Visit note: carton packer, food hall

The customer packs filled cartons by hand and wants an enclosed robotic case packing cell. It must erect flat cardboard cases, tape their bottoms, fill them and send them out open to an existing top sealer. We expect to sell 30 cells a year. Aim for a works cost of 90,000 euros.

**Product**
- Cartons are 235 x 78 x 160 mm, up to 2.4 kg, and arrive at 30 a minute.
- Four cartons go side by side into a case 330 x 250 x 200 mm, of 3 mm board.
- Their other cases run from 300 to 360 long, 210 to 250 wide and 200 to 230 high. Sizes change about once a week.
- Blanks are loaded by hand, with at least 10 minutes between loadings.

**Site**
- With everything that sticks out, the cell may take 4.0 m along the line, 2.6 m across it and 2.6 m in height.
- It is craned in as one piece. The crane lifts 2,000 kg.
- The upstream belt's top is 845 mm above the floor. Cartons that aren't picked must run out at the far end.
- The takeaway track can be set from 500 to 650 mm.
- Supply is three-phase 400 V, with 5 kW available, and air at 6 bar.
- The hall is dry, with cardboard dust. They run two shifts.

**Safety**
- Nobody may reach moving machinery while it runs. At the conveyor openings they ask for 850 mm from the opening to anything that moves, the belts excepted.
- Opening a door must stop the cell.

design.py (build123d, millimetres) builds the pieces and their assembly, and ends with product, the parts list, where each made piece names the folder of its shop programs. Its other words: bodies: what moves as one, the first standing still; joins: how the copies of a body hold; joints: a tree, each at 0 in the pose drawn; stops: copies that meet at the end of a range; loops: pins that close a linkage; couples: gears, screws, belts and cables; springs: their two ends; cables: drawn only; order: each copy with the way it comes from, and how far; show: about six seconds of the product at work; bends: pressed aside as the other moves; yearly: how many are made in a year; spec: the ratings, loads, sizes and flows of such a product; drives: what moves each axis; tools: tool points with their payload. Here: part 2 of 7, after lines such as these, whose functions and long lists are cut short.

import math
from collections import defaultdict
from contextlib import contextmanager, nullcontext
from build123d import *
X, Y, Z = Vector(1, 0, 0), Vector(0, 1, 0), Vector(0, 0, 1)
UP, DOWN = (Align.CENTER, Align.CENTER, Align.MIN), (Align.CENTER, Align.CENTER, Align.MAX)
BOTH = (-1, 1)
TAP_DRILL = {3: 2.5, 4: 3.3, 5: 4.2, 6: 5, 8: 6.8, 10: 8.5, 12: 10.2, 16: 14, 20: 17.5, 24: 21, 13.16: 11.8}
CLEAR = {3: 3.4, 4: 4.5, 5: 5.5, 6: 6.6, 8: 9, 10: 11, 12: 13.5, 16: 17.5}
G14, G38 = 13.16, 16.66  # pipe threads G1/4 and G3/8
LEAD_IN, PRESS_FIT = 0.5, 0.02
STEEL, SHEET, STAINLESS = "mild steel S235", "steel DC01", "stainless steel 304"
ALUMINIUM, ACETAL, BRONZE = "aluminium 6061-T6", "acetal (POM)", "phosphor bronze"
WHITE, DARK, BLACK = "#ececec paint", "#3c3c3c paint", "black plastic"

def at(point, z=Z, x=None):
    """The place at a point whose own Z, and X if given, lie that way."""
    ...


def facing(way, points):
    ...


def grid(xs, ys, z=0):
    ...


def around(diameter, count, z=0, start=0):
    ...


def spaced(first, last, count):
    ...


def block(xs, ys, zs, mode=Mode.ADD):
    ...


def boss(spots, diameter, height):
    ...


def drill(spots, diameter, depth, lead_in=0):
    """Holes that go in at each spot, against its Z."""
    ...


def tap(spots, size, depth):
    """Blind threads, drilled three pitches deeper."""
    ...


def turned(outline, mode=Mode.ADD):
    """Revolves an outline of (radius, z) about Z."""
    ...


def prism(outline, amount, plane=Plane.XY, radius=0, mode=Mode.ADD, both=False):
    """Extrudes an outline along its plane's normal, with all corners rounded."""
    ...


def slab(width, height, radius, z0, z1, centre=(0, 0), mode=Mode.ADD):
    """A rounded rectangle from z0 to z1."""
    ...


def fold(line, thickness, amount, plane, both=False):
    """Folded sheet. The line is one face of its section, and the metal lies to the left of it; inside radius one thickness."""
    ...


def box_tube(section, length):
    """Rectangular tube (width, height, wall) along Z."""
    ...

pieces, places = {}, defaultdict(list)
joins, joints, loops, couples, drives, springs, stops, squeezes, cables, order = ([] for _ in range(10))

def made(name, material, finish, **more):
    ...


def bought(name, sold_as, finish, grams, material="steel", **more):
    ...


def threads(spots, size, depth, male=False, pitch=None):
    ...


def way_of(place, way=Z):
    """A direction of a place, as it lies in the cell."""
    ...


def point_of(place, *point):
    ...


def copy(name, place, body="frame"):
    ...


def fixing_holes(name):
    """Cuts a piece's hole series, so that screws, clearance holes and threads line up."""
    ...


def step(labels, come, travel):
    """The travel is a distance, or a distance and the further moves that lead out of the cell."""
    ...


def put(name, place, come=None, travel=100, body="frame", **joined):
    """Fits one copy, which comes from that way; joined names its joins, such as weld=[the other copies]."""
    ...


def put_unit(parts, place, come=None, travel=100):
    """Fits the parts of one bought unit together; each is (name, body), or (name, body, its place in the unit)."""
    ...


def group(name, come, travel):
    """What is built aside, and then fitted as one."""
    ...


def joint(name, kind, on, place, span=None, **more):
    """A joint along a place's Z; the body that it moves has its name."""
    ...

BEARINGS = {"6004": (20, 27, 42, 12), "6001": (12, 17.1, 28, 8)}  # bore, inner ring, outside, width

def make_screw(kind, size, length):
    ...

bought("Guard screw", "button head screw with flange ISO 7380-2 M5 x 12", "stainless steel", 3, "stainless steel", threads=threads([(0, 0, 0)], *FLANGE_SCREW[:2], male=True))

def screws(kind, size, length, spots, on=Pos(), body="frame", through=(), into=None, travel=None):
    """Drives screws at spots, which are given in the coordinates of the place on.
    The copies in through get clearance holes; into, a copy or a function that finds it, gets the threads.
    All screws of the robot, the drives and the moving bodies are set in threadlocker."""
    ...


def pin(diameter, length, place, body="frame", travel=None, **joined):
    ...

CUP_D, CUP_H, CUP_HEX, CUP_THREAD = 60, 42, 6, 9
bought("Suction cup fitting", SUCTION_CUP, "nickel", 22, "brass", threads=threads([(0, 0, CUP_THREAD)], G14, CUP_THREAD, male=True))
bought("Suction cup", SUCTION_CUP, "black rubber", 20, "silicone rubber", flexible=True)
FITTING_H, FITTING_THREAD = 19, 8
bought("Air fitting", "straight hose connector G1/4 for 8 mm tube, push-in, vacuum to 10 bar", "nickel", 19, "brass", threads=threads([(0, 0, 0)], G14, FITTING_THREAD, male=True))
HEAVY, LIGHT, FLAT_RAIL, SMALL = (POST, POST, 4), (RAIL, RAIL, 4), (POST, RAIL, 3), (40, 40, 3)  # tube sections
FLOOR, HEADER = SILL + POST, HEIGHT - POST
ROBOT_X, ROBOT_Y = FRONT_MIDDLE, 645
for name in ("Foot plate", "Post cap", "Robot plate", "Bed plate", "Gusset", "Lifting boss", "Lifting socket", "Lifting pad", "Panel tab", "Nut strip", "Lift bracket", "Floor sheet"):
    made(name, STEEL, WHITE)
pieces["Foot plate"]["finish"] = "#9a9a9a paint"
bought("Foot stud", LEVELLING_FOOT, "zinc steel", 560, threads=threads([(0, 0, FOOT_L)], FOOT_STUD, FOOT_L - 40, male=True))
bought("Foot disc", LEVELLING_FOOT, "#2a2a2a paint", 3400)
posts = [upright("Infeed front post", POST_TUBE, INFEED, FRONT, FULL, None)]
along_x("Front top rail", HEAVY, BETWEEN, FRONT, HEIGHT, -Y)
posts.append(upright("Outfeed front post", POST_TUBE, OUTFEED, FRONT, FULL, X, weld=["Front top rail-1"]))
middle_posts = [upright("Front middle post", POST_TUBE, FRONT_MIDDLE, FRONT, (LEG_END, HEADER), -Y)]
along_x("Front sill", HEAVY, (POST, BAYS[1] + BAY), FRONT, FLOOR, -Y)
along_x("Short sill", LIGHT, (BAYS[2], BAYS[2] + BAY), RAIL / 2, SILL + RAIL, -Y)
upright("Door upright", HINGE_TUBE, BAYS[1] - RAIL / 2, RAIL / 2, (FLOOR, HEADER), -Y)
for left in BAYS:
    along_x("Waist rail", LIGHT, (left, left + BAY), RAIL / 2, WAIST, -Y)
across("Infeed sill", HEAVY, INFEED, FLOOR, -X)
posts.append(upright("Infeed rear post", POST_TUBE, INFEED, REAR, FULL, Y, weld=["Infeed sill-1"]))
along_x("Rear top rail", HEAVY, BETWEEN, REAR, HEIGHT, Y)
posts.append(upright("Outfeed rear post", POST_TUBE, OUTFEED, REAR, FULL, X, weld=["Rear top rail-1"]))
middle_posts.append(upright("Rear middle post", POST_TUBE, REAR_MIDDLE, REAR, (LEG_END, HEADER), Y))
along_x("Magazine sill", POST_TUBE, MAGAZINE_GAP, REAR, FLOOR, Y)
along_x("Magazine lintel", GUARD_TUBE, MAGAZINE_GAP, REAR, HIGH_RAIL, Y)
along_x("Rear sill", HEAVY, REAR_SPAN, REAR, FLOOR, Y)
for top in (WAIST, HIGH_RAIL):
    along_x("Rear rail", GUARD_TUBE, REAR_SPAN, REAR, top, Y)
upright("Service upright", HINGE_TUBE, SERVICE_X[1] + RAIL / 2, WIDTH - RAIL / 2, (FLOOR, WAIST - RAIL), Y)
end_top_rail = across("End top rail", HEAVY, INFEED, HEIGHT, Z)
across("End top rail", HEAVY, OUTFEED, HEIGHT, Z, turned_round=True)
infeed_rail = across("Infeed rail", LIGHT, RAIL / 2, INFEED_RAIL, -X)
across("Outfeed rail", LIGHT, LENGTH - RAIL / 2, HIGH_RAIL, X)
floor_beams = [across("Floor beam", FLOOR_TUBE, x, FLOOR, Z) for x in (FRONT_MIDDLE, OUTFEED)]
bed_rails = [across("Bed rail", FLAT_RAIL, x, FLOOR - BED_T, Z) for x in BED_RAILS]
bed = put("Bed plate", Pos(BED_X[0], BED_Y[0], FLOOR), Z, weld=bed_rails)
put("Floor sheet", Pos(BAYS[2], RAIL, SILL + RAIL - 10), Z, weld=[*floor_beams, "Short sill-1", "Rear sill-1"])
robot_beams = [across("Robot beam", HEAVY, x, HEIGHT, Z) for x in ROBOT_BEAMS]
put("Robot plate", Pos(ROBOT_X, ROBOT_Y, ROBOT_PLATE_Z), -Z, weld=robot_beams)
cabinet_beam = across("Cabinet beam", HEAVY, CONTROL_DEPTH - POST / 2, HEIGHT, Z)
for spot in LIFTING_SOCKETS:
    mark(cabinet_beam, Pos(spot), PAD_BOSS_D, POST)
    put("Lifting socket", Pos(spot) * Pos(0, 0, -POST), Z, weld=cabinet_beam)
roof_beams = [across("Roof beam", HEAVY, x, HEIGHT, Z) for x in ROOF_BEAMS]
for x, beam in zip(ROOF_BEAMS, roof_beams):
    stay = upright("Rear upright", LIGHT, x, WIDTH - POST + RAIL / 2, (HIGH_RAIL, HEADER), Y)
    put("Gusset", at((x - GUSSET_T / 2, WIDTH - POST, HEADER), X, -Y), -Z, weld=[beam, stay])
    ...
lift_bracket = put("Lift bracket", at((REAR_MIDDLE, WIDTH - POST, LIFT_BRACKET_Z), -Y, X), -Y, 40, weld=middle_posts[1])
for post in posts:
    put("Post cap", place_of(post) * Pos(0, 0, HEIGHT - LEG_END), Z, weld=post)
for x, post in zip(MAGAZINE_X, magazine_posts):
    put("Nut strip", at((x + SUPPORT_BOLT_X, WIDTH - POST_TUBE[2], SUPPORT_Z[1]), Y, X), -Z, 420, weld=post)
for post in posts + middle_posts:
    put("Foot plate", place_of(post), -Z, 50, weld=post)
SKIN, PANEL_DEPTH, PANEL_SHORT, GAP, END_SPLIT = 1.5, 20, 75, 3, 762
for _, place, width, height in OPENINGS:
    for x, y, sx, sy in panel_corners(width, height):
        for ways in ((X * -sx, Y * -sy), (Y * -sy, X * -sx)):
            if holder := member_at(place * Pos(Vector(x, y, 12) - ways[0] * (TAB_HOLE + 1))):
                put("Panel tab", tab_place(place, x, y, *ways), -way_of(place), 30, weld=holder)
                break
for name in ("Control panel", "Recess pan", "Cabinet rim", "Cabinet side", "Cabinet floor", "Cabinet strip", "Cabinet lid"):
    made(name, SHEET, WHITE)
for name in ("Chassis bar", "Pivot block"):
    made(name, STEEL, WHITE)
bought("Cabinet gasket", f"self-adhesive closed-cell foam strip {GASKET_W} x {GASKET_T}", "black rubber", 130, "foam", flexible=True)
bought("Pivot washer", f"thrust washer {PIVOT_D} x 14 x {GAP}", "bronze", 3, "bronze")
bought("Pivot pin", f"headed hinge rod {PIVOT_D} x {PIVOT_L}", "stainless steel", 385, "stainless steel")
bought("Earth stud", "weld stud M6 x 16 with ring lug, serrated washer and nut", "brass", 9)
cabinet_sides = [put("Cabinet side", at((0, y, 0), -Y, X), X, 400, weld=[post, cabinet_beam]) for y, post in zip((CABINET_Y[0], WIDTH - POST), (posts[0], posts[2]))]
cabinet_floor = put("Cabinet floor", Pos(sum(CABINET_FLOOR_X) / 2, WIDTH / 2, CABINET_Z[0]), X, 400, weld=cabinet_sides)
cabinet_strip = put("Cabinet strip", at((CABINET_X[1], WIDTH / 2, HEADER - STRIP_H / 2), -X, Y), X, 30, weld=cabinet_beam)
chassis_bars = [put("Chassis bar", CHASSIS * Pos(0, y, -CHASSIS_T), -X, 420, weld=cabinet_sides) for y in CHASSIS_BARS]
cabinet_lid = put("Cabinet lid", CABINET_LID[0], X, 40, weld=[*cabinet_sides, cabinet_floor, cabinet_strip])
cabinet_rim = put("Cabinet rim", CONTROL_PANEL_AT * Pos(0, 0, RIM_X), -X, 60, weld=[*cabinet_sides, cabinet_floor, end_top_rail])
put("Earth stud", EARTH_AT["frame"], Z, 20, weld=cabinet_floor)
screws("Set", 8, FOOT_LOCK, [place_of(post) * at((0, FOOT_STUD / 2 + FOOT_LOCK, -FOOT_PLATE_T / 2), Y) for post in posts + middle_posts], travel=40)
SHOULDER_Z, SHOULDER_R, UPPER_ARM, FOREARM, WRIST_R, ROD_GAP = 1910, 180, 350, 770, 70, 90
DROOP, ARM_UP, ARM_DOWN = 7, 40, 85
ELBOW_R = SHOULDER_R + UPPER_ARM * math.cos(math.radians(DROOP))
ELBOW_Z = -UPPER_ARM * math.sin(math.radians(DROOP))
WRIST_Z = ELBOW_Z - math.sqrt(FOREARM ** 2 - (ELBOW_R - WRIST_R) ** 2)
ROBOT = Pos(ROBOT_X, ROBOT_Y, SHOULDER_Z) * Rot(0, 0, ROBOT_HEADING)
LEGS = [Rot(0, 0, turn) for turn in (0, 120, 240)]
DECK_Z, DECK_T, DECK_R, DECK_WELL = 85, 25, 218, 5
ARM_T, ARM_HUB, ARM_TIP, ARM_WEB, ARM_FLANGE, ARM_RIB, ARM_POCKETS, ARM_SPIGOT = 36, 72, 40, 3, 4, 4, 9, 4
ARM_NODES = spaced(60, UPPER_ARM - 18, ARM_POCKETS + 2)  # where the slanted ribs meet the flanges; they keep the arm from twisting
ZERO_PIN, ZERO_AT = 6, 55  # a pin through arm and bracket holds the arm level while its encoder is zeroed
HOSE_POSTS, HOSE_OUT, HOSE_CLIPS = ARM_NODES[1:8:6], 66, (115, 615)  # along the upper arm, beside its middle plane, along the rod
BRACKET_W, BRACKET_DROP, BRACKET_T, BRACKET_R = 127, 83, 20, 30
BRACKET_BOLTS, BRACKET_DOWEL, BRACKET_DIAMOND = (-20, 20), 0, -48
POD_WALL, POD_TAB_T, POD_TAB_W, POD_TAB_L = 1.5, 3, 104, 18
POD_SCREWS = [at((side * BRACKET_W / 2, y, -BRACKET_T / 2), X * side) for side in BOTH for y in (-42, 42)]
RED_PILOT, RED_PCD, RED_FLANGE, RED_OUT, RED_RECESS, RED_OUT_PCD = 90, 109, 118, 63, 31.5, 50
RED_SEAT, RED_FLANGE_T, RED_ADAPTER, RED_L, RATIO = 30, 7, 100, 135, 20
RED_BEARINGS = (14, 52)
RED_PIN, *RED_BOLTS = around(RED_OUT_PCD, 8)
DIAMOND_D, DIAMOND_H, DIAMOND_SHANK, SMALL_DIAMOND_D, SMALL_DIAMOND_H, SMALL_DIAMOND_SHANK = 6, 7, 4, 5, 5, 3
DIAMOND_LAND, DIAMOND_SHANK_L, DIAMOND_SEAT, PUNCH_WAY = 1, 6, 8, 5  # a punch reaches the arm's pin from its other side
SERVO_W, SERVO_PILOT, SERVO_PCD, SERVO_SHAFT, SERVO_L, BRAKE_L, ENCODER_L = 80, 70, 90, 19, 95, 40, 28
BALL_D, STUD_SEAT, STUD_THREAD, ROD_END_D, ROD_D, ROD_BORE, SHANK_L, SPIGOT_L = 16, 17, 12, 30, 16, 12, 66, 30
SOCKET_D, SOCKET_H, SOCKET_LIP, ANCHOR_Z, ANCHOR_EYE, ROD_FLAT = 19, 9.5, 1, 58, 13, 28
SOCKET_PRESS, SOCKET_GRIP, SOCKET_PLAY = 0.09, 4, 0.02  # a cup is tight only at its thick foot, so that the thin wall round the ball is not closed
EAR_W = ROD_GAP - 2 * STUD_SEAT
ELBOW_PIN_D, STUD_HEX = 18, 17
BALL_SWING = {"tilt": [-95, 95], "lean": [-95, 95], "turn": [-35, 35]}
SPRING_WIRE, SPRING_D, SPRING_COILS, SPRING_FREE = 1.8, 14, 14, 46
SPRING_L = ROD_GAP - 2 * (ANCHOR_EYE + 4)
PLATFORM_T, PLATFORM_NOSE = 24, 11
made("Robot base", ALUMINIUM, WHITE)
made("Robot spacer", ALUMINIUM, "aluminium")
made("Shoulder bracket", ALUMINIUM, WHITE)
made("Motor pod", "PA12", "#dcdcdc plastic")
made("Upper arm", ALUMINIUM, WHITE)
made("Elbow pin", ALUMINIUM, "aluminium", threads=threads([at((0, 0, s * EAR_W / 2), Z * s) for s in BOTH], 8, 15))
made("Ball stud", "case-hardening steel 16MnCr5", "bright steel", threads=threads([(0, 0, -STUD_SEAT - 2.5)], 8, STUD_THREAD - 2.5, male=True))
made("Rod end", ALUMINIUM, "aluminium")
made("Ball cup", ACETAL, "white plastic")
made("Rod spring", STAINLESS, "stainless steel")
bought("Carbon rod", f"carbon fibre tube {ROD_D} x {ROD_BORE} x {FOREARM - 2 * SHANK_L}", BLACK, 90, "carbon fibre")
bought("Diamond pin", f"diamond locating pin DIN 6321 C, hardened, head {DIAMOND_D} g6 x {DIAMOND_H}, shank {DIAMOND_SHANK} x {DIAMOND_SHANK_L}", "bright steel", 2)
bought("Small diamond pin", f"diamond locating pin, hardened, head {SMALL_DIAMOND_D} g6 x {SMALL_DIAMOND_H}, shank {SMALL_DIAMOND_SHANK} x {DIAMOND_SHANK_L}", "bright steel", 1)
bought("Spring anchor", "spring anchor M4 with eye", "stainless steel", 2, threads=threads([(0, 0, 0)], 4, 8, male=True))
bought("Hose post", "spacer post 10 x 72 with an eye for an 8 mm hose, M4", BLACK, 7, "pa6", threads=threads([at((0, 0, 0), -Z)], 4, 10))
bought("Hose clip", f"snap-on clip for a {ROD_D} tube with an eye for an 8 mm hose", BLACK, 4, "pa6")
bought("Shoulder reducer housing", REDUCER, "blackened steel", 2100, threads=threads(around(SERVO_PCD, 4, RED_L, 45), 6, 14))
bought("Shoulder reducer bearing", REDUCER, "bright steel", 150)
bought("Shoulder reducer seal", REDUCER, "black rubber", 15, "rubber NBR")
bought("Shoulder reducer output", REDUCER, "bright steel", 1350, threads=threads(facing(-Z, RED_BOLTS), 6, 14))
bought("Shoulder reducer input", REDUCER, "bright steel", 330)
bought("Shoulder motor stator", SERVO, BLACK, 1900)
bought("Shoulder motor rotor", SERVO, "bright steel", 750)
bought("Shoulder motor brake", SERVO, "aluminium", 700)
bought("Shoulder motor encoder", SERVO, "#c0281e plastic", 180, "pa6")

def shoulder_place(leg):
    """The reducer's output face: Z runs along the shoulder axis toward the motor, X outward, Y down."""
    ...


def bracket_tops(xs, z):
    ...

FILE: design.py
def make_shoulder_reducer_input():
    with BuildPart() as sun:
        turned([(0, 42), (8, 42), (8, 96.1), (20, 96.1), (20, RED_L - 8), (SERVO_SHAFT / 2, RED_L - 8), (SERVO_SHAFT / 2, RED_ADAPTER - 1), (0, RED_ADAPTER - 1)])
        block((0, SERVO_SHAFT / 2 + 2.8), (-3, 3), (RED_ADAPTER - 1, RED_L), Mode.SUBTRACT)
    return sun.part


def servo_case(width, pilot, pcd, hole, shaft, length):
    """A square servo case behind z = 0, fluted at the corners for its screws, with the stator's bore and the power socket."""
    slab(width, width, 8, 0, length)
    Cylinder(pilot / 2 - 0.01, 3, align=DOWN)
    drill(around(pcd + 8, 4, length, 45), hole + 14, length - 8)
    drill(around(pcd, 4, 8, 45), CLEAR[hole], 8)
    drill([(0, 0, length)], shaft + 0.06, length + 3)
    drill([(0, 0, length - 12)], width / 2 + 1, length - 28)
    block((-18, -2), (-width / 2 - 18, -width / 2), (length - 34, length - 4))


def servo_rotor(width, shaft, out, length, tail):
    turned([(0, -out), (shaft / 2 - 0.5, -out), (shaft / 2, 0.5 - out), (shaft / 2, 16.1), (width / 4, 16.1), (width / 4, length - 12.1), (shaft / 2, length - 12.1), (shaft / 2, length + tail), (0, length + tail)])


def make_shoulder_motor_stator():
    with BuildPart() as stator:
        servo_case(SERVO_W, SERVO_PILOT, SERVO_PCD, 6, SERVO_SHAFT, SERVO_L)
    return stator.part


def make_shoulder_motor_rotor():
    with BuildPart() as rotor:
        servo_rotor(SERVO_W, SERVO_SHAFT, RED_L - RED_ADAPTER, SERVO_L, BRAKE_L + 10)
        block((0, SERVO_SHAFT / 2 + 2.5), (-3, 3), (-32, -9))  # key 6 x 6
    return rotor.part


def make_shoulder_motor_brake():
    with BuildPart() as brake:
        boss([(0, 0, SERVO_L)], SERVO_W - 4, BRAKE_L)
        drill([(0, 0, SERVO_L + BRAKE_L)], SERVO_SHAFT + 1, BRAKE_L)
    return brake.part


def make_shoulder_motor_encoder():
    start = SERVO_L + BRAKE_L
    with BuildPart() as encoder:
        boss([(0, 0, start)], SERVO_W - 10, ENCODER_L)
        fillet(encoder.edges().group_by(Axis.Z)[-1], 4)
        block((2, 18), (-SERVO_W / 2 - 18, -SERVO_W / 4), (start, start + 20))
        drill([at((0, 0, start), -Z)], SERVO_SHAFT + 1, 12)
    return encoder.part


def make_upper_arm():
    lean = math.asin((ARM_HUB - ARM_TIP) / 2 / UPPER_ARM)
    flank = [(x + d / 2 * math.sin(lean), d / 2 * math.cos(lean)) for x, d in ((0, ARM_HUB), (UPPER_ARM, ARM_TIP))]
    nodes = [(x, (-1) ** k * (ARM_HUB / 2 - x * math.tan(lean) - ARM_FLANGE + ARM_RIB / 2)) for k, x in enumerate(ARM_NODES)]
    with BuildPart() as arm:
        with BuildSketch():
            Circle(ARM_HUB / 2)
            with Locations((UPPER_ARM, 0)):
                Circle(ARM_TIP / 2)
            Polygon(*[(x, -y) for x, y in flank], *flank[::-1], align=None)
        extrude(amount=ARM_T / 2, both=True)
        for k in range(ARM_POCKETS):
            with BuildSketch(mode=Mode.PRIVATE) as pocket:
                Polygon(*nodes[k:k + 3][::(-1) ** (k + 1)], align=None)
                offset(amount=-ARM_RIB / 2, kind=Kind.INTERSECTION)
                fillet(pocket.vertices(), 4.5)
            for side in BOTH:
                extrude(Pos(0, 0, side * ARM_WEB / 2) * pocket.sketch, ARM_T, dir=Z * side, mode=Mode.SUBTRACT)
        boss([(0, 0, 0)], RED_RECESS - 0.02, ARM_T / 2 + ARM_SPIGOT)
        drill([(0, 0, ARM_T)], 20, 2 * ARM_T)
        drill([(x, y, ARM_T / 2) for x, y, _ in RED_BOLTS], CLEAR[6], ARM_T)
        drill([(*RED_PIN[:2], ARM_T / 2)], DIAMOND_SHANK, DIAMOND_SEAT)
        drill(facing(-Z, [(*RED_PIN[:2], -ARM_T / 2)]), PUNCH_WAY, ARM_T - DIAMOND_SEAT)
        drill([(ZERO_AT, 0, ARM_T / 2)], ZERO_PIN, ARM_T)
        drill(grid(HOSE_POSTS, (0,), ARM_WEB / 2), CLEAR[4], ARM_WEB)
        drill([(UPPER_ARM, 0, ARM_T / 2)], ELBOW_PIN_D, ARM_T, LEAD_IN)
    return arm.part


def diamond_pin(diameter, height, shank_diameter):
    """Its two lands lie on Y, across the line to the spigot or dowel."""
    head, shank, land = diameter / 2 - 0.005, (shank_diameter + PRESS_FIT) / 2, DIAMOND_LAND / 2
    half = [(land, -diameter / 2), (land + diameter / 2 * math.tan(math.radians(30)), 0), (land, diameter / 2)]
    with BuildPart() as part:
        turned([(0, 0), (head, 0), (head, height - 2), (head - LEAD_IN, height), (0, height)])
        prism(half + [(-x, y) for x, y in half[::-1]], height, mode=Mode.INTERSECT)
        turned([(0, -DIAMOND_SHANK_L), (shank - LEAD_IN, -DIAMOND_SHANK_L), (shank, 1 - DIAMOND_SHANK_L), (shank, 0), (0, 0)])
    return part.part


def make_diamond_pin():
    return diamond_pin(DIAMOND_D, DIAMOND_H, DIAMOND_SHANK)


def make_small_diamond_pin():
    return diamond_pin(SMALL_DIAMOND_D, SMALL_DIAMOND_H, SMALL_DIAMOND_SHANK)


def make_elbow_pin():
    seat, end = ELBOW_PIN_D / 2 + 0.03, EAR_W / 2
    with BuildPart() as part:
        turned([(0, -end), (seat - 0.7, -end), (seat - 0.2, 0.5 - end), (seat - 0.2, -ARM_T / 2 - 1), (seat, -ARM_T / 2), (seat, ARM_T / 2), (11, ARM_T / 2), (11, end - 0.5), (10.5, end), (0, end)])
        drill([(0, 0, end)], TAP_DRILL[8], EAR_W)
        drill([at((0, 0, s * end), Z * s) for s in BOTH], 8, 15)
    return part.part


def make_ball_stud():
    ball, neck, tip = BALL_D / 2 - 0.03, 4, -STUD_SEAT - STUD_THREAD
    throat = -math.sqrt(ball ** 2 - neck ** 2)
    with BuildPart() as stud:
        with BuildSketch(Plane.XZ) as section:
            with BuildLine():
                RadiusArc((0, ball), (neck, throat), ball)
                Polyline((neck, throat), (neck, -9.5), (7, -12), (10, -12), (10, -STUD_SEAT), (3.1, -STUD_SEAT), (3.1, -STUD_SEAT - 2.5), (4, -STUD_SEAT - 2.5), (4, tip + 0.9), (3.1, tip), (0, tip), (0, ball))
            make_face()
            fillet(section.vertices().filter_by_position(Axis.X, neck - 0.01, neck + 0.01).sort_by(Axis.Y)[-2:], 1.2)
        revolve(axis=Axis.Z)
        with BuildSketch():
            RegularPolygon(STUD_HEX / 2, 6, major_radius=False)
        extrude(amount=-tip, both=True, mode=Mode.INTERSECT)
    return stud.part


def make_rod_end():
    head, shank, spigot, tip = ROD_END_D / 2, ROD_D / 2, ROD_BORE / 2 - 0.08, SHANK_L + SPIGOT_L
    blend = (head * math.cos(math.radians(20)), head * math.sin(math.radians(20)))
    with BuildPart() as end:
        with BuildSketch(Plane.XZ):
            with BuildLine():
                RadiusArc((0, -head), blend, -head)
                Polyline(blend, (shank, ROD_FLAT - 2), (shank, SHANK_L), (spigot, SHANK_L), (spigot, tip - 1), (spigot - 1, tip), (0, tip), (0, -head))
            make_face()
        revolve(axis=Axis.Z)
        block((-head, head), (-head, 0), (-head, ROD_FLAT), Mode.SUBTRACT)
        drill([at((0, 0, 0), -Y)], SOCKET_D, SOCKET_H)
        drill([at((0, -shank, ANCHOR_Z), -Y)], 4, ROD_D)
    return end.part


def make_ball_cup():
    tight, free, grip = (SOCKET_D + SOCKET_PRESS) / 2, (SOCKET_D - SOCKET_PLAY) / 2, SOCKET_GRIP - SOCKET_H
    with BuildPart() as cup:
        turned([(0, -SOCKET_H), (tight - LEAD_IN, -SOCKET_H), (tight, LEAD_IN - SOCKET_H), (tight, grip), (free, grip + LEAD_IN), (free, SOCKET_LIP), (0, SOCKET_LIP)])
        Sphere(BALL_D / 2, mode=Mode.SUBTRACT)
        drill([(0, 0, 0)], 4, SOCKET_H)
    return cup.part


def make_carbon_rod():
    with BuildPart() as rod:
        turned([(ROD_BORE / 2, SHANK_L), (ROD_D / 2, SHANK_L), (ROD_D / 2, FOREARM - SHANK_L), (ROD_BORE / 2, FOREARM - SHANK_L)])
    return rod.part


def make_spring_anchor():
    eye = ANCHOR_EYE - ROD_D / 2
    with BuildPart() as anchor:
        turned([(0, -8), (2, -8), (2, 0), (3.5, 0), (3.5, 2.5), (0, 2.5)])
        block((-3.5, 3.5), (-1, 1), (2, eye + 4))
        drill([at((0, 1, eye), Y)], 4, 2)
    return anchor.part


def make_hose_post():
    eye = HOSE_OUT - ARM_WEB / 2
    with BuildPart() as post:
        Cylinder(5, eye, align=UP)
        boss([at((-6, 0, eye), X)], 15, 12)
        drill([at((6, 0, eye), X)], 8.4, 12)
        drill([at((0, 0, 0), -Z)], 4, 10)
    return post.part


def make_hose_clip():
    eye = HOSE_OUT - ROD_GAP / 2
    with BuildPart() as clip:
        with BuildSketch():
            Circle(ROD_D / 2 + 2)
            with Locations((0, eye / 2 + 4)):
                RectangleRounded(12, eye + 6, 4)
            Circle(ROD_D / 2, mode=Mode.SUBTRACT)
            Rectangle(ROD_D - 1.2, ROD_D, align=(Align.CENTER, Align.MAX), mode=Mode.SUBTRACT)
        extrude(amount=6, both=True)
        drill([(0, eye, 6)], 8.4, 12)
    return clip.part


def make_rod_spring():
    with BuildPart() as spring:
        Cylinder(SPRING_D / 2, SPRING_L, align=UP)
        drill([(0, 0, SPRING_L)], SPRING_D - 2 * SPRING_WIRE, SPRING_L)
    return spring.part


# Axis 4: size 60 reducer with pilot 40 and four M5 on 52; 400 W servo with pilot 50, four holes on 70, shaft 14
TURN_W, TURN_PILOT, TURN_PCD, TURN_SHAFT, TURN_OUT, TURN_L, TURN_RATIO = 60, 40, 52, 14, 33, 76, 10
TURN_MOTOR_PILOT, TURN_MOTOR_PCD, TURN_MOTOR_L = 50, 70, 78
CROSS_D, CROSS_HALF, CROSS_BORE, CROSS_PIN = 28, 30, 14, 23  # universal joint DIN 808, 14 x 28 x 60
TURN_FACE = DECK_Z + DECK_T - DECK_WELL
UPPER_CROSS, LOWER_CROSS = TURN_FACE - TURN_OUT + CROSS_BORE - CROSS_HALF - 1, WRIST_Z
SPLINE_D, SPLINE_BORE, NUT_D, NUT_L, NUT_FLANGE, NUT_FLANGE_T, NUT_PCD, NUT_SINK = 16, 8.5, 31, 50, 51, 7, 40, 4  # ball spline 16 with a flanged nut
TELESCOPE_SHUT, TUBE_D, TUBE_BORE, TUBE_START, BUSH_D, BUSH_RIM, BUSH_L, BUSH_SPIGOT = 600, 32, 27, 15, 35, 10, 48, 25  # shut: from cross to cross
PISTON_D, PISTON_L, PISTON_THREAD = 21, 4, 14
NUT_FACE = TELESCOPE_SHUT - CROSS_HALF - 1  # from the upper cross
TUBE_L, YOKE_SEAT = NUT_FACE - NUT_FLANGE_T - BUSH_L - TUBE_START, CROSS_HALF - TUBE_START
SPLINE_L = TELESCOPE_SHUT - 2 * CROSS_HALF + CROSS_BORE - 11
TELESCOPE_OPEN = NUT_FACE - NUT_L + SPLINE_L + CROSS_HALF - CROSS_BORE

# Wrist, from the platform's middle: two 6004 back to back, and between them two shaft seals and the gallery that leads the vacuum into the spindle
WRIST_D, WRIST_PILOT, WRIST_FLANGE, WRIST_FLANGE_T, WRIST_PCD, WRIST_DOWEL = 52, 62, 84, 6, 73, 60
WRIST_BEARINGS, WRIST_SEALS, GALLERY_Z, GALLERY_D, WRIST_END = (-50, -94), (-59, -80), -66, 24, -105
SEAL_D, SEAL_W, LOCK_NUT_H, AIR_WAY, PORT_FACE, WRIST_ZERO_PIN = 35, 7, 6, 8, 24, 4
SPINDLE_TOP, FLANGE_Z, FLANGE_T = CROSS_BORE - CROSS_HALF - 1, WRIST_END - 1, 9
FLANGE_D, FLANGE_PCD, FLANGE_RECESS, RECESS_H, FLANGE_PIN = 40, 31.5, 20, 6, 5  # ISO 9409-1-31.5-4-M5
WRIST_PORT, PORT_SEAT = at((0, -PORT_FACE, GALLERY_Z), -Y), 21
WRIST_ZERO = at((-WRIST_D / 2, 0, FLANGE_Z + FLANGE_T / 2), -X)  # a pin through the skirt holds the flange while axis 4 is zeroed
STEM_D, STEM_L, STEM_SPIGOT, TOOL_L, TOOL_W, TOOL_T, TOOL_CUPS, TOOL_GALLERY, TOOL_PIN = 22, 100, 18, 120, 28, 20, 45, -7, -15
STEM_BORE, STEM_RING, STEM_GROOVE = 10, (17, 1.5), (17.7, 2)
TOOL_TURN = -45
TOOL_TIP = WRIST_Z + FLANGE_Z - STEM_L - TOOL_T - CUP_HEX - CUP_H

made("Platform", ALUMINIUM, "aluminium", threads=threads([leg * at((WRIST_R, s * EAR_W / 2, 0), Y * s) for leg in LEGS for s in BOTH], 8, 14))
made("Spindle", STAINLESS, "stainless steel")
for name in ("Wrist housing", "Telescope tube", "Telescope bush", "Tool stem", "Tool bar"):
    made(name, ALUMINIUM, "black anodised aluminium")
made("Telescope piston", ALUMINIUM, "aluminium")
SPLINE = f"preloaded ball spline {SPLINE_D}, 30 N m: hollow shaft {SPLINE_L} long with machined ends, flanged nut {NUT_D} x {NUT_L}"
bought("Telescope bar", SPLINE, "blackened steel", 620, threads=threads([(0, 0, SPLINE_L)], 10, PISTON_THREAD))
bought("Spline nut", SPLINE, "blackened steel", 210)
bought("Lock nut", "self-locking shaft nut M20 x 1, 32 x 6", "blackened steel", 20, threads=threads([(0, 0, LOCK_NUT_H)], 20, LOCK_NUT_H, pitch=1))
bought("Shaft seal", f"rotary shaft seal 20 x {SEAL_D} x {SEAL_W}, type A, nbr", "black rubber", 10, "rubber NBR", flexible=True)
pieces["Stem seal"] = {"bought": f"ORING {STEM_RING[0]}x{STEM_RING[1]}", "finish": "black rubber"}
TURN_REDUCER = "planetary reducer size 60, 10 to 1, 15 N m, shaft 14"
TURN_SERVO = "AC servo motor 400 W, 1.27 N m, 3000 rpm, multi-turn absolute encoder"
CROSS = f"universal joint DIN 808, {TURN_SHAFT} x {CROSS_D} x {2 * CROSS_HALF}, needle bearings"
bought("Turn reducer housing", TURN_REDUCER, "blackened steel", 600, threads=threads(facing(-Z, around(TURN_PCD, 4, 0, 45)), 5, 12) + threads(around(TURN_MOTOR_PCD, 4, TURN_L, 45), 5, 10))
bought("Turn reducer output", TURN_REDUCER, "bright steel", 250)
bought("Turn reducer input", TURN_REDUCER, "bright steel", 100)
bought("Turn motor stator", TURN_SERVO, BLACK, 850)
bought("Turn motor rotor", TURN_SERVO, "bright steel", 300)
bought("Turn motor encoder", TURN_SERVO, "#c0281e plastic", 120, "pa6")
bought("Joint yoke", CROSS, "blackened steel", 66)
bought("Joint cross", CROSS, "bright steel", 10)


def make_turn_reducer_housing():
    with BuildPart() as housing:
        Cylinder(TURN_W / 2, TURN_L, align=UP)
        slab(TURN_W, TURN_W, 6, 46, TURN_L)
        Cylinder(TURN_PILOT / 2 - 0.01, 3, align=DOWN)
        turned([(0, -3), (8.53, -3), (8.53, 14), (22, 14), (22, 38), (5.05, 38), (5.05, 42), (16, 42), (16, TURN_L - 4), (TURN_MOTOR_PILOT / 2, TURN_L - 4), (TURN_MOTOR_PILOT / 2, TURN_L), (0, TURN_L)], Mode.SUBTRACT)
        drill(facing(-Z, around(TURN_PCD, 4, 0, 45)) + facing(Z, around(TURN_MOTOR_PCD, 4, TURN_L, 45)), 5, 12)
    return housing.part


def make_turn_reducer_output():
    with BuildPart() as carrier:
        turned([(0, -TURN_OUT), (TURN_SHAFT / 2, -TURN_OUT), (TURN_SHAFT / 2, -5), (8.5, -5), (8.5, 14.1), (21, 14.1), (21, 37.9), (5.5, 37.9), (5.5, 20), (0, 20)])
        drill([at((TURN_SHAFT, 0, UPPER_CROSS + CROSS_PIN - TURN_FACE), X)], 4, 2 * TURN_SHAFT)
    return carrier.part


def make_turn_reducer_input():
    with BuildPart() as sun:
        turned([(0, 22), (5, 22), (5, 42.1), (14, 42.1), (14, TURN_L - 8), (TURN_SHAFT / 2, TURN_L - 8), (TURN_SHAFT / 2, 45), (0, 45)])
        block((0, TURN_SHAFT / 2 + 2.3), (-2.5, 2.5), (45, TURN_L), Mode.SUBTRACT)
    return sun.part


def make_turn_motor_stator():
    with BuildPart() as stator:
        servo_case(TURN_W, TURN_MOTOR_PILOT, TURN_MOTOR_PCD, 5, TURN_SHAFT, TURN_MOTOR_L)
    return stator.part


def make_turn_motor_rotor():
    with BuildPart() as rotor:
        servo_rotor(TURN_W, TURN_SHAFT, 30, TURN_MOTOR_L, 10)
        block((0, TURN_SHAFT / 2 + 2), (-2.5, 2.5), (-28, -9))  # key 5 x 5
    return rotor.part


def make_turn_motor_encoder():
    with BuildPart() as encoder:
        boss([(0, 0, TURN_MOTOR_L)], TURN_W - 6, ENCODER_L)
        fillet(encoder.edges().group_by(Axis.Z)[-1], 4)
        block((2, 18), (-TURN_W / 2 - 18, -TURN_W / 4), (TURN_MOTOR_L, TURN_MOTOR_L + 20))
        drill([at((0, 0, TURN_MOTOR_L), -Z)], TURN_SHAFT + 1, 12)
    return encoder.part


def make_joint_yoke():
    """A hub toward +Z with two ears on X."""
    with BuildPart() as yoke:
        with BuildSketch(Plane.YZ):
            Circle(4)
            Rectangle(8, CROSS_HALF, align=(Align.CENTER, Align.MIN))
        extrude(amount=CROSS_D / 2 - 1, both=True)
        block((-9, 9), (-5, 5), (-5, CROSS_HALF), Mode.SUBTRACT)
        boss([(0, 0, CROSS_HALF - CROSS_BORE - 1)], CROSS_D, CROSS_BORE + 1)
        drill([at((CROSS_D, 0, 0), X)], 5.06, 2 * CROSS_D)
        drill([at((CROSS_D, 0, CROSS_PIN), X)], 4 - PRESS_FIT, 2 * CROSS_D)
        drill([(0, 0, CROSS_HALF)], TURN_SHAFT, CROSS_BORE)
    return yoke.part


def make_joint_cross():
    with BuildPart() as cross:
        Box(10, 10, 8)
        for way in (X, Y):
            boss([at(way * -8.9, way)], 7, 17.8)
            boss([at(way * (1 - CROSS_D / 2), way)], 5, CROSS_D - 2)
    return cross.part


def make_telescope_tube():
    with BuildPart() as part:
        Cylinder(TUBE_D / 2, TUBE_L, align=DOWN)
        drill([(0, 0, 0)], TUBE_BORE, TUBE_L)
        drill([(0, 0, 0)], CROSS_D + 0.04, YOKE_SEAT, 0.3)
        drill([at((0, 0, -TUBE_L), -Z)], CROSS_D + 0.04, BUSH_SPIGOT, 0.3)
        drill([at((0, TUBE_D, TUBE_START - CROSS_PIN), Y)], 4, 2 * TUBE_D)
    return part.part


def make_telescope_bush():
    """The spline nut's socket, bonded in the tube."""
    spigot, top = CROSS_D / 2, BUSH_L + BUSH_SPIGOT
    with BuildPart() as bush:
        turned([(0, 0), (NUT_FLANGE / 2, 0), (NUT_FLANGE / 2, BUSH_RIM), (BUSH_D / 2, BUSH_RIM), (BUSH_D / 2, BUSH_L), (spigot, BUSH_L), (spigot, top - 1), (spigot - 1, top), (0, top)])
        drill([at((0, 0, 0), -Z)], PISTON_D + 1, top)
        drill([at((0, 0, 0), -Z)], NUT_D, NUT_L - NUT_FLANGE_T + 1, LEAD_IN)
        drill(around(NUT_PCD, 4, BUSH_RIM, 45), 4, BUSH_RIM)
    return bush.part


def make_telescope_bar():
    neck = CROSS_BORE + 1
    with BuildPart() as bar:
        turned([(SPLINE_BORE / 2, 0), (TURN_SHAFT / 2 - 0.01, 0), (TURN_SHAFT / 2 - 0.01, neck), (SPLINE_D / 2, neck), (SPLINE_D / 2, SPLINE_L), (SPLINE_BORE / 2, SPLINE_L)])
        drill(around(SPLINE_D, 2, SPLINE_L), 3, SPLINE_L - neck)
        drill([(0, 0, SPLINE_L)], 10, PISTON_THREAD)
        drill([at((0, SPLINE_D, CROSS_PIN + CROSS_BORE - CROSS_HALF), Y)], 4, 2 * SPLINE_D)
    return bar.part


def make_spline_nut():
    with BuildPart() as nut:
        Cylinder(NUT_FLANGE / 2, NUT_FLANGE_T, align=DOWN)
        Cylinder(NUT_D / 2 - 0.01, NUT_L - NUT_FLANGE_T, align=UP)
        drill([(0, 0, NUT_L)], SPLINE_D + 0.06, 2 * NUT_L)
        boss(around(SPLINE_D, 2, -NUT_FLANGE_T), 2.98, NUT_L)
        drill(around(NUT_PCD, 4, 0, 45), CLEAR[4], NUT_FLANGE_T)
        drill(facing(-Z, around(NUT_PCD, 4, -NUT_FLANGE_T, 45)), 8, NUT_SINK)
    return nut.part


def make_telescope_piston():
    """The buffer that keeps the shaft in its nut."""
    with BuildPart() as piston:
        Cylinder(PISTON_D / 2, PISTON_L, align=UP)
        drill([(0, 0, PISTON_L)], CLEAR[10], PISTON_L)
    return piston.part


def make_platform():
    with BuildPart() as platform:
        with BuildSketch() as outline:
            with PolarLocations(0, 3):
                Rectangle(WRIST_R + PLATFORM_NOSE, EAR_W, align=(Align.MIN, Align.CENTER))
            fillet(outline.vertices().sort_by_distance((0, 0, 0))[3:], 2)
            Circle(WRIST_FLANGE / 2 + 1)
            fillet(outline.vertices().sort_by_distance((0, 0, 0))[:6], 12)
            with PolarLocations(WRIST_R - 17, 3):
                RectangleRounded(18, 42, 7, mode=Mode.SUBTRACT)
        extrude(amount=PLATFORM_T / 2, both=True)
        drill([at((0, 0, -PLATFORM_T / 2), -Z)], WRIST_PILOT, PLATFORM_T, LEAD_IN)
        tap(facing(-Z, around(WRIST_PCD, 6, -PLATFORM_T / 2, 30)), 5, 12)
        drill(around(WRIST_PCD, 1, PLATFORM_T / 2, WRIST_DOWEL), 4, PLATFORM_T)
        tap([leg * at((WRIST_R, s * EAR_W / 2, 0), Y * s) for leg in LEGS for s in BOTH], 8, 14)
    return platform.part


def make_wrist_housing():
    _, _, outside, width = BEARINGS["6004"]
    face, pilot, seat, seal = -PLATFORM_T / 2, WRIST_PILOT / 2 - 0.02, (outside - PRESS_FIT) / 2, SEAL_D / 2
    (upper, lower), under, mouth = WRIST_BEARINGS, face - WRIST_FLANGE_T, outside / 2 + 0.5
    with BuildPart() as housing:
        turned([(mouth, face + 3), (pilot - 0.5, face + 3), (pilot, face + 2.5), (pilot, face), (WRIST_FLANGE / 2, face), (WRIST_FLANGE / 2, under), (WRIST_D / 2, under), (WRIST_D / 2, WRIST_END),
                (mouth, WRIST_END), (mouth, lower - 1), (seat, lower), (seat, lower + width), (seal + 0.5, lower + width), (seal, lower + width + 1), (seal, WRIST_SEALS[1] + SEAL_W),
                (GALLERY_D / 2, WRIST_SEALS[1] + SEAL_W), (GALLERY_D / 2, WRIST_SEALS[0]), (seal, WRIST_SEALS[0]), (seal, upper - 1), (seal + 0.5, upper), (seat, upper), (seat, upper + width), (mouth, upper + width + 1)])
        drill(around(WRIST_PCD, 6, face, 30), CLEAR[5], WRIST_FLANGE_T)
        drill(around(WRIST_PCD, 1, face, WRIST_DOWEL), 4, WRIST_FLANGE_T)
        drill([at((-WRIST_D / 2, 0, -CROSS_PIN), -X)], 6, WRIST_D)  # the way in for the yoke's pin, and for a punch behind it
        drill([WRIST_ZERO], WRIST_ZERO_PIN, 8)
        drill([WRIST_PORT * Pos(0, 0, 3)], PORT_SEAT, 3)
        drill([WRIST_PORT], G14, FITTING_THREAD + 1)
        drill([WRIST_PORT], TAP_DRILL[G14], PORT_FACE - AIR_WAY)
    return housing.part


def make_spindle():
    stub, r, top, back = TURN_SHAFT / 2 - 0.01, FLANGE_D / 2, -CROSS_HALF - 0.5, FLANGE_Z + FLANGE_T
    with BuildPart() as spindle:
        turned([(0, FLANGE_Z), (r - 0.5, FLANGE_Z), (r, FLANGE_Z + 0.5), (r, back), (13, back), (13, WRIST_BEARINGS[1]), (10, WRIST_BEARINGS[1]), (10, top - 1), (9, top),
                (stub, top), (stub, SPINDLE_TOP - 0.5), (stub - 0.5, SPINDLE_TOP), (0, SPINDLE_TOP)])
        drill([at((0, 0, FLANGE_Z), -Z)], FLANGE_RECESS, RECESS_H, LEAD_IN)
        drill([at((0, 0, FLANGE_Z), -Z)], AIR_WAY, GALLERY_Z + AIR_WAY / 2 - FLANGE_Z)
        drill([at((0, -10, GALLERY_Z), -Y)], 6, 20)
        drill(around(FLANGE_PCD, 4, back, 45), 5, FLANGE_T)
        drill(facing(-Z, around(FLANGE_PCD, 1, FLANGE_Z)), FLANGE_PIN, SMALL_DIAMOND_H + 1)
        drill([WRIST_ZERO], WRIST_ZERO_PIN, WRIST_D / 2 - r + 5)
        drill([at((TURN_SHAFT, 0, -CROSS_PIN), X)], 4, 2 * TURN_SHAFT)
    return spindle.part


def make_lock_nut():
    with BuildPart() as nut:
        turned([(10, 0), (13, 0), (16, 1.5), (16, LOCK_NUT_H), (10, LOCK_NUT_H)])
        with PolarLocations(16, 4):
            Box(4, 4, LOCK_NUT_H, align=UP, mode=Mode.SUBTRACT)
    return nut.part


def make_shaft_seal():
    """Its open side, with the lip, lies toward +Z."""
    with BuildPart() as seal:
        turned([(10.6, 0), (SEAL_D / 2, 0), (SEAL_D / 2, SEAL_W), (SEAL_D / 2 - 2, SEAL_W), (SEAL_D / 2 - 2, 2), (12.4, 2), (12.4, 6), (11, 6), (9.8, 5), (11, 3)])
    return seal.part


def make_stem_seal():
    with BuildPart() as seal:
        Torus((STEM_GROOVE[0] + STEM_RING[1]) / 2, STEM_RING[1] / 2)
    return seal.part

def make_tool_stem():
    spigot, top, (root, groove), foot, end = FLANGE_RECESS / 2 - 0.02, RECESS_H - 0.5, STEM_GROOVE, STEM_SPIGOT / 2 - 0.04, 1 - STEM_L - TOOL_T
    across = Pos(0, 0, -STEM_L) * Rot(0, 0, TOOL_TURN)
    with BuildPart() as stem:
        turned([(0, top), (spigot - 0.5, top), (spigot, top - 0.5), (spigot, 2 + groove), (root / 2, 2 + groove), (root / 2, 2), (spigot, 2), (spigot, 0), (FLANGE_D / 2, 0), (FLANGE_D / 2, -8), (STEM_D / 2, -8),
                (STEM_D / 2, -STEM_L), (foot, -STEM_L), (foot, end + 0.5), (foot - 0.5, end), (0, end)])
        drill([(0, 0, top)], STEM_BORE, top + STEM_L - TOOL_GALLERY + 2)
        drill(around(FLANGE_PCD, 4, 0, 45), CLEAR[5], 8)
        drill(around(FLANGE_PCD, 1), SMALL_DIAMOND_SHANK, 8)
        drill([across * at((STEM_D, 0, TOOL_GALLERY), X)], TAP_DRILL[8], 2 * STEM_D)
        drill([across * at((0, STEM_D, TOOL_PIN), Y)], 4, 2 * STEM_D)
    return stem.part


TOOL_PORTS = facing(-Z, around(2 * TOOL_CUPS, 2, -TOOL_T))
TOOL_PLUGS, PLUG_THREAD = [at((side * TOOL_L / 2, 0, TOOL_GALLERY), X * side) for side in BOTH], 8


def make_tool_bar():
    with BuildPart() as bar:
        slab(TOOL_L, TOOL_W, 8, -TOOL_T, 0)
        drill([(0, 0, 0)], STEM_SPIGOT, TOOL_T, LEAD_IN)
        tap(TOOL_PORTS, G14, CUP_THREAD + 1)
        drill(TOOL_PLUGS, 8, PLUG_THREAD)
        drill(TOOL_PLUGS, TAP_DRILL[8], TOOL_L / 2)
        drill([at((0, TOOL_W, TOOL_PIN), Y)], 4, 2 * TOOL_W)
    return bar.part


def fit_shoulder(number, leg):
    arm, rotor = f"shoulder {number}", f"shoulder {number} rotor"
    face = ROBOT * shoulder_place(leg)
    axis, seat, motor = way_of(face), face * Pos(0, 0, RED_SEAT), face * Pos(0, 0, RED_L)
    with group(f"shoulder drive {number}", -Z, 150):
        bracket = put("Shoulder bracket", seat)
        put("Diamond pin", seat * at((BRACKET_DIAMOND, -DECK_Z, -BRACKET_T / 2), -Y), Z, 15, press=bracket)
        reducer = put_unit([("Shoulder reducer housing", "frame"), ("Shoulder reducer seal", "frame"), ("Shoulder reducer output", arm, Rot(0, 0, DROOP)), ("Shoulder reducer input", rotor),
                            *(("Shoulder reducer bearing", "frame", Pos(0, 0, z)) for z in RED_BEARINGS)], face, axis, 40)
        screws("Cap", 5, 25, around(RED_PCD, 8, RED_FLANGE_T, 22.5), seat)
        servo = put_unit([("Shoulder motor stator", "frame"), ("Shoulder motor rotor", rotor), ("Shoulder motor brake", "frame"), ("Shoulder motor encoder", "frame")], motor, axis, 45)
        joins.append([servo[1], reducer[3], "press"])  # keyed, and clamped by the reducer's hub
        screws("Cap", 6, 20, around(SERVO_PCD, 4, 8, 45), motor)
        put("Motor pod", seat, axis, 320)
        screws("Button", 4, 10, [spot * Pos(0, 0, POD_TAB_T) for spot in POD_SCREWS], seat)
        link = face * Pos(0, 0, -ARM_T / 2) * Rot(0, 0, DROOP)
        elbow = link * Pos(UPPER_ARM, 0, 0)
        with group(f"upper arm {number}", -axis, 30):
            upper = put("Upper arm", link, body=arm)
            put("Diamond pin", link * Pos(*RED_PIN[:2], ARM_T / 2), axis, 15, arm, press=upper)
            put("Elbow pin", elbow, axis, 50, arm, press=upper)
            for side in BOTH:
                put("Ball stud", elbow * at((0, 0, side * ROD_GAP / 2), Z * side), axis * side, 15, arm)
            if number == 1:
                step([copy("Hose post", link * at((x, 0, -ARM_WEB / 2), -Z), arm) for x in HOSE_POSTS], -axis, 20)
                screws("Cap", 4, 10, grid(HOSE_POSTS, (0,), ARM_WEB / 2), link, arm, travel=ARM_T)
        screws("Cap", 6, 45, facing(-Z, [(x, y, -ARM_T / 2) for x, y, _ in RED_BOLTS]), link, arm)
    pin(7, 30, ROBOT * bracket_tops([BRACKET_DOWEL], DECK_Z - 10)[number - 1], press=bracket)
    screws("Cap", 10, 40, bracket_tops(BRACKET_BOLTS, DECK_Z + DECK_T)[2 * number - 2:2 * number], ROBOT)
    joint(arm, "hinge", "frame", face, [-ARM_UP - DROOP, ARM_DOWN - DROOP])  # the controller also keeps the platform within its work space, 800 across and 808 over the case, the picks within 300 past the robot's axis, and the telescope 10 from its ends
    joint(rotor, "hinge", "frame", motor)
    couples.append({"follows": rotor, "drive": arm, "ratio": RATIO, "between": [reducer[3], reducer[2]], "unit": True})
    drives.append({"joint": arm, "by": servo[:2], "rated": 45, "peak": 135, "speed": 900, "brake": True})


def fit_rods(number, leg):
    """A pair of rods, hooked over the balls from outside and drawn together by two springs."""
    across, eyes = way_of(ROBOT * leg, Y), {}
    for side, letter in zip(BOTH, "ab"):
        name = f"rod {number}{letter}"
        elbow, wrist = ((ROBOT * leg * Pos(r, side * ROD_GAP / 2, z)).position for r, z in ((ELBOW_R, ELBOW_Z), (WRIST_R, WRIST_Z)))
        along = (wrist - elbow).normalized()
        ends = [at(point, way, (across * side).cross(way)) for point, way in ((elbow, along), (wrist, -along))]
        aside = way_of(ROBOT * leg, X) * 200 if number > 1 else across * side * 360
        with group(name, across * side, (40, -Z * 100, aside, -Y * 1400)):
            rod = put("Carbon rod", ends[0], body=name)
            for end in ends:
                fitting = put("Rod end", end, -way_of(end), 40, name, glue=rod)
                put("Ball cup", end * at((0, 0, 0), -Y), across * -side, 15, name, press=fitting)
                put("Spring anchor", end * at((0, -ROD_D / 2, ANCHOR_Z), -Y), across * -side, 12, name)
            for z in HOSE_CLIPS if name == "rod 1a" else ():
                put("Hose clip", ends[0] * Pos(0, 0, z), across * side, 25, name, snap=rod)
        eyes[side] = [[name, point_of(end, 0, -ANCHOR_EYE - 4, ANCHOR_Z)] for end in ends]
        joint(name, "ball", f"shoulder {number}", at(elbow, along), BALL_SWING)
        if name == "rod 1a":
            joint("platform", "ball", name, at(wrist, along), BALL_SWING)
        else:
            loops.append({"between": [name, "platform"], "type": "ball", "at": list(wrist), "axis": list(across)})
    for first, second in zip(eyes[-1], eyes[1]):
        spring = put("Rod spring", at(first[1], across), along.cross(across), 14, first[0])
        springs.append({"copy": spring, "from": first, "to": second})


PLATFORM, UPPER_JOINT, LOWER_JOINT = (ROBOT * Pos(0, 0, z) for z in (WRIST_Z, UPPER_CROSS, LOWER_CROSS))
TURN_REDUCER_AT = ROBOT * Pos(0, 0, TURN_FACE)
TURN_MOTOR_AT = TURN_REDUCER_AT * Pos(0, 0, TURN_L)
TOOL = PLATFORM * Pos(0, 0, FLANGE_Z - STEM_L) * Rot(0, 0, TOOL_TURN)
HANGING = Rot(0, 0, 90) * Rot(180, 0, 0)


# ---------------------------------------------------------------- conveyors

# The cell is set for this case, over its 3 mm board; it takes a row of four cartons, each across it. It can be set for cases 300 to 360 long,
# 210 to 250 wide and 200 to 230 tall. The clamp pad, the magazine's pane and ledge strips and the picker's stroke stop are change parts
PACK_CASE, CARTON = (330, 250, 200), (235, 78, 160)
CASE_SETTING = (30, 20, 30)  # slots: each way along, inward on each side, upward
GUIDE_PLAY, CASE_SQUEEZE, CROWN, CROWN_L = 5, 2, 0.4, 90
BEAM, LANE_W, ROLLER_D, ROLLER_WALL, ROLLER_L, BELT_W, BELT_T = (40, 80, 5), 380, 76, 3, 372, 370, 1.5
PRODUCT_TAIL, PRODUCT_Y, PRODUCT_TOP, PRODUCT_L, PRODUCT_LEGS = 100, 537, 843, 3290, (110, 1700, 3085)
CASE_TAIL, CASE_Y, CASE_TOP, CASE_L, CASE_LEGS = 1815, 1030, 560, 1690, (2070, 3085)
BEAM_Y, LANE_OUT, BEAM_TAIL, BED_GAP, SLIDER_L, SLIDER_T = (LANE_W + BEAM[0]) / 2, LANE_W / 2 + BEAM[0], 52, 45, 1600, 2
FOOT_BAR_T, FOOT_BOLTS, LEG_TIE, BEAM_CAP_T, HEAD_PLATE_T = 10, 150, 23, 5, 10
SHAFT_D, HUB_L, HUB_RIM, TAKE_UP_SCREW_L, TAKE_UP = 20, 23, 3, 80, (35, 14)  # take-up: outward, inward
BARREL_D, BARREL_L = 32, 476  # the drive shaft is thick where its hubs are welded on, and steps down at the bearings
DRIVE_SHAFT, KEY_AT, KEY_W, KEY_L, KEY_DEPTH = (-300, 275), -272, 6, 40, 3.5  # parallel key DIN 6885 A 6 x 6 x 40
GEARHEAD_W, GEARHEAD_Z, GEARHEAD_T, GEARHEAD_BOLTS, GEARHEAD_MOTOR = 104, (-196, 45), 60, grid((-40, 40), (-70, 30)), -145
UCF_W, UCF_BOLTS, UCF_SET_SCREW = 86, grid((-32, 32), (-32, 32)), 28.5  # flanged bearing unit UCF204
GUIDE_RAIL, GUIDE_X, GUIDE_OUT, GUIDE_UP, GUIDE_BRACKETS = (8, 25), (25, 3300), 9, 26, (175, 427, 1750, 3000)
BRACKET_SCREW, BRACKET_TOP = (20, 0, 5), 75
PRODUCT_EYE_X, EYE_SCREW = 1300, (16, 0, 4)
SHELF_X, SHELF_T, SHELF_UP = (2000, 2330), 5, 70
STOPPER_STROKE, STOPPER_H, STOPPER_L, STOPPER_PLATE, STOPPER_SCREWS, PAD_SCREWS = 50, 36, 87, 16, grid((-20, 20), (18,), 36), (-20, 20)
CLAMP_PAD, PAD_SEAT, GATE_HEEL, GATE_L = (80, 30, 10), 4, 50, 42
CLAMPED_Y = CASE_Y - GUIDE_PLAY
STOPPER_Y = CLAMPED_Y + PACK_CASE[1] / 2 - CASE_SQUEEZE + STOPPER_STROKE + CLAMP_PAD[2] + STOPPER_PLATE
GATE_X = ROBOT_X + PACK_CASE[0] / 2 + GATE_HEEL
PANE_T, TUNNEL_T, TUNNEL_SKIRT, PORT_D = 5, 3, 50, 24
# Tunnels keep a hand at the infeed and at both outfeeds 850 from what moves: ends, roof, screws
TUNNELS = {"Lane guard": ((9, 900), PRODUCT_TOP + CARTON[2] + 20, (240, 620, 860)),
           "Product tunnel": ((3040, 3340), PRODUCT_TOP + CARTON[2] + 20, (3060, 3220)),
           "Case tunnel": ((3040, 3340), CASE_TOP + PACK_CASE[2] + CASE_SETTING[2] + PACK_CASE[1] / 2 + 5, (3060, 3220))}
APRON_Z, FIN_Z = (472, PRODUCT_TOP - BEAM[1] - 2), (510, TUNNELS["Case tunnel"][1])  # they close the outfeed end under and between the lanes
DEAD_PLATE_X, DEAD_PLATE_T, DEAD_PLATE_SCREWS = (9, 95), 2, (62, 82)  # over the gap in front of the tail roller
FLANGE_NOTCH = (24, 219)  # keeps the lane guard and the dead plate clear of the flanges of the end panel and the end door
NIP_W, NIP_IN, NIP_BACK, NIP_SCREWS, CASE_GUIDE_L, CASE_GUIDE_SCREW = 37, 2, 105, (-65, -90), 1460, 201
CASE_GUIDE_SCREWS = grid(spaced(60 - CASE_GUIDE_L / 2, CASE_GUIDE_L / 2 - 60, 3), (CASE_GUIDE_SCREW,), SKIN)
PRODUCT_LANE, CASE_LANE = Pos(PRODUCT_TAIL, PRODUCT_Y, PRODUCT_TOP - BEAM[1] / 2), Pos(CASE_TAIL, CASE_Y, CASE_TOP - BEAM[1] / 2)
PRODUCT_PLUG, CASE_PLUG = (point_of(lane * at((length, -LANE_OUT - HEAD_PLATE_T, 0), -Y, X), -63, GEARHEAD_MOTOR, -85) for lane, length in ((PRODUCT_LANE, PRODUCT_L), (CASE_LANE, CASE_L)))

for name in ("Product beam", "Case beam", "Take up housing", "Product leg", "Case leg", "Leg tie", "Foot bar", "Beam cap", "Motor plate", "Bearing plate", "Cylinder shelf"):
    made(name, STEEL, DARK)
for name in ("Slider bed", "Nip guard", "Outfeed apron"):
    made(name, SHEET, DARK)
for name in ("Product tunnel", "Case tunnel", "Tunnel fin"):
    made(name, SHEET, WHITE)
for name in ("Roller tube", "Drive hub", "Drive shaft", "Tail axle", "Case guide", "Gate finger", "Guide rail", "Dead plate"):
    made(name, STAINLESS, "stainless steel")
made("Tail hub", ALUMINIUM, "aluminium")
made("Roller spacer", ACETAL, BLACK)
made("Clamp pad", ACETAL, "white plastic")
made("Lane guard", "PC", "clear")
made("Bracket cover", "PC", "clear")
for name, length in (("Product belt", PRODUCT_L), ("Case belt", CASE_L)):
    around_rollers = 2 * length + math.pi * ROLLER_D
    bought(name, f"polyurethane conveyor belt {BELT_W} x {around_rollers:.0f} x {BELT_T}, with ends prepared for a finger splice", "#101010 plastic", round(around_rollers * 0.63), "rubber", flexible=True)
GEARMOTOR = "brushless gear motor 300 W, 230 V, hollow shaft, 20 to 1, 16 N m, 150 rpm, with encoder"
UCF = "square flange ball bearing 204, shaft 20, four bolts 64 apart, with set screw"
STOPPER = f"guided air cylinder, bore 20, stroke {STOPPER_STROKE}, 6 bar, with two position switches"
bought("Conveyor gearmotor", GEARMOTOR, "#2a2a2a paint", 4600, "aluminium")
bought("Conveyor hollow shaft", GEARMOTOR, "bright steel", 800)
bought("Flange bearing housing", UCF, "#2a2a2a paint", 450, "cast iron")
bought("Flange bearing insert", UCF, "bright steel", 85, threads=threads([at((14.5, 0, UCF_SET_SCREW), X)], 6, 4.5))
bought("Drive key", f"parallel key DIN 6885 A {KEY_W} x {KEY_W} x {KEY_L}", "bright steel", 11)
bought("Guide bracket", "guide rail clamp bracket for flat rail 25 x 8", BLACK, 70, "pa6", threads=threads([(0, GUIDE_OUT, BRACKET_TOP)], 6, 20))
bought("Wing screw", "wing screw DIN 316 M6 x 28", "blackened steel", 13, threads=threads([(0, 0, 0)], 6, 28, male=True))
bought("Photo eye", "diffuse photoelectric sensor 24 V, PNP, on its foot", BLACK, 30, "pbt")
bought("Take up screw", f"socket head cap screw DIN 912 M8 x {TAKE_UP_SCREW_L}, threaded to the head", "stainless steel", 33, "stainless steel", threads=threads([(0, 0, 0)], 8, TAKE_UP_SCREW_L, male=True))
bought("Stopper cylinder", STOPPER, "aluminium", 620, "aluminium")
bought("Stopper rods", STOPPER, "bright steel", 260, threads=threads([at((x, -STOPPER_PLATE, STOPPER_H / 2), -Y) for x in PAD_SCREWS], 5, 10))


def conveyor_beam(name, length):
    with BuildPart() as beam:
        box_tube(BEAM, length - 2 * BED_GAP)
        fixing_holes(name)
    return beam.part


def make_take_up_screw():
    return make_screw("Cap", 8, TAKE_UP_SCREW_L)


def make_take_up_housing():
    with BuildPart() as housing:
        box_tube(BEAM, BEAM_TAIL + BED_GAP)
        with BuildSketch(Plane.YZ):
            SlotCenterPoint((0, BEAM_TAIL + (TAKE_UP[1] - TAKE_UP[0]) / 2), (0, BEAM_TAIL + TAKE_UP[1]), SHAFT_D + 0.2)
        extrude(amount=BEAM[0], both=True, mode=Mode.SUBTRACT)
        fixing_holes("Take up housing")
    return housing.part


def make_product_beam():
    return conveyor_beam("Product beam", PRODUCT_L)


def make_case_beam():
    return conveyor_beam("Case beam", CASE_L)


def small_tube(length, section=SMALL):
    with BuildPart() as tube:
        box_tube(section, length)
    return tube.part


def make_product_leg():
    return small_tube(PRODUCT_TOP - BEAM[1] - FLOOR - FOOT_BAR_T)


def make_case_leg():
    return small_tube(CASE_TOP - BEAM[1] - FLOOR - FOOT_BAR_T)


def make_leg_tie():
    return small_tube(LANE_W)


def make_foot_bar():
    with BuildPart() as bar:
        Box(SMALL[0], 2 * LANE_OUT, FOOT_BAR_T, align=UP)
        fixing_holes("Foot bar")
    return bar.part


def make_beam_cap():
    with BuildPart() as cap:
        slab(BEAM[0], BEAM[1], BEAM[2] + 1, 0, BEAM_CAP_T)
        drill([(0, 0, BEAM_CAP_T)], CLEAR[8], BEAM_CAP_T)
    return cap.part


def head_plate(low, high, nose, bolts, size):
    """A cheek beside the drive roller, with an open slot that the shaft slides into."""
    mouth = BARREL_D / 2 + 2
    with BuildPart() as plate:
        prism([(-140, -BEAM[1] / 2), (-nose, low), (nose, low), (nose, high), (-nose, high), (-140, BEAM[1] / 2)], HEAD_PLATE_T)
        block((0, nose), (-mouth, mouth), (0, HEAD_PLATE_T), Mode.SUBTRACT)
        drill([(0, 0, HEAD_PLATE_T)], 2 * mouth, HEAD_PLATE_T)
        drill([(x, y, HEAD_PLATE_T) for x, y, _ in bolts], size, HEAD_PLATE_T)
    return plate.part


def make_motor_plate():
    return head_plate(-88, GEARHEAD_Z[1], GEARHEAD_W / 2, GEARHEAD_BOLTS, 8)


def make_bearing_plate():
    return head_plate(-48, 48, 48, UCF_BOLTS, 10)


def make_slider_bed():
    half, top = LANE_W / 2, ROLLER_D / 2
    with BuildPart() as slider:
        fold([(half, top - 30), (half, top), (-half, top), (-half, top - 30)], SLIDER_T, SLIDER_L, Plane.YZ)
    return slider.part


def make_roller_tube():
    """Crowned, so that the belt runs in the middle."""
    end, r = ROLLER_L / 2 - HUB_RIM, ROLLER_D / 2
    half = [(r - ROLLER_WALL, end), (r - CROWN, end), (r, end - CROWN_L)]
    with BuildPart() as tube:
        turned(half + [(x, -z) for x, z in half[::-1]])
    return tube.part


def roller_hub():
    rim, seat = ROLLER_D / 2 - CROWN, ROLLER_D / 2 - ROLLER_WALL - 0.1
    turned([(0, 0), (rim - 0.5, 0), (rim, -0.5), (rim, -HUB_RIM), (seat, -HUB_RIM), (seat, 1 - HUB_L), (seat - 1, -HUB_L), (0, -HUB_L)])


def make_tail_hub():
    _, _, outside, width = BEARINGS["6004"]
    with BuildPart() as hub:
        roller_hub()
        drill([(0, 0, 0)], outside - 4, HUB_L)
        drill([(0, 0, 0)], outside - PRESS_FIT, width, LEAD_IN)
    return hub.part


def make_drive_hub():
    with BuildPart() as hub:
        roller_hub()
        drill([(0, 0, 0)], BARREL_D + 0.1, HUB_L, LEAD_IN)
    return hub.part


def make_tail_axle():
    with BuildPart() as axle:
        Cylinder(SHAFT_D / 2, 2 * LANE_OUT)
        drill(facing(X, grid((SHAFT_D / 2,), (0,), BEAM_Y) + grid((SHAFT_D / 2,), (0,), -BEAM_Y)), 8, SHAFT_D)
    return axle.part


def key_shape(height, mode=Mode.ADD):
    with BuildSketch(Plane.YZ.offset(SHAFT_D / 2 - KEY_DEPTH), mode=Mode.PRIVATE) as outline:
        with Locations((0, KEY_AT)):
            SlotOverall(KEY_L, KEY_W, rotation=90)
    extrude(outline.sketch, height, dir=X, mode=mode)
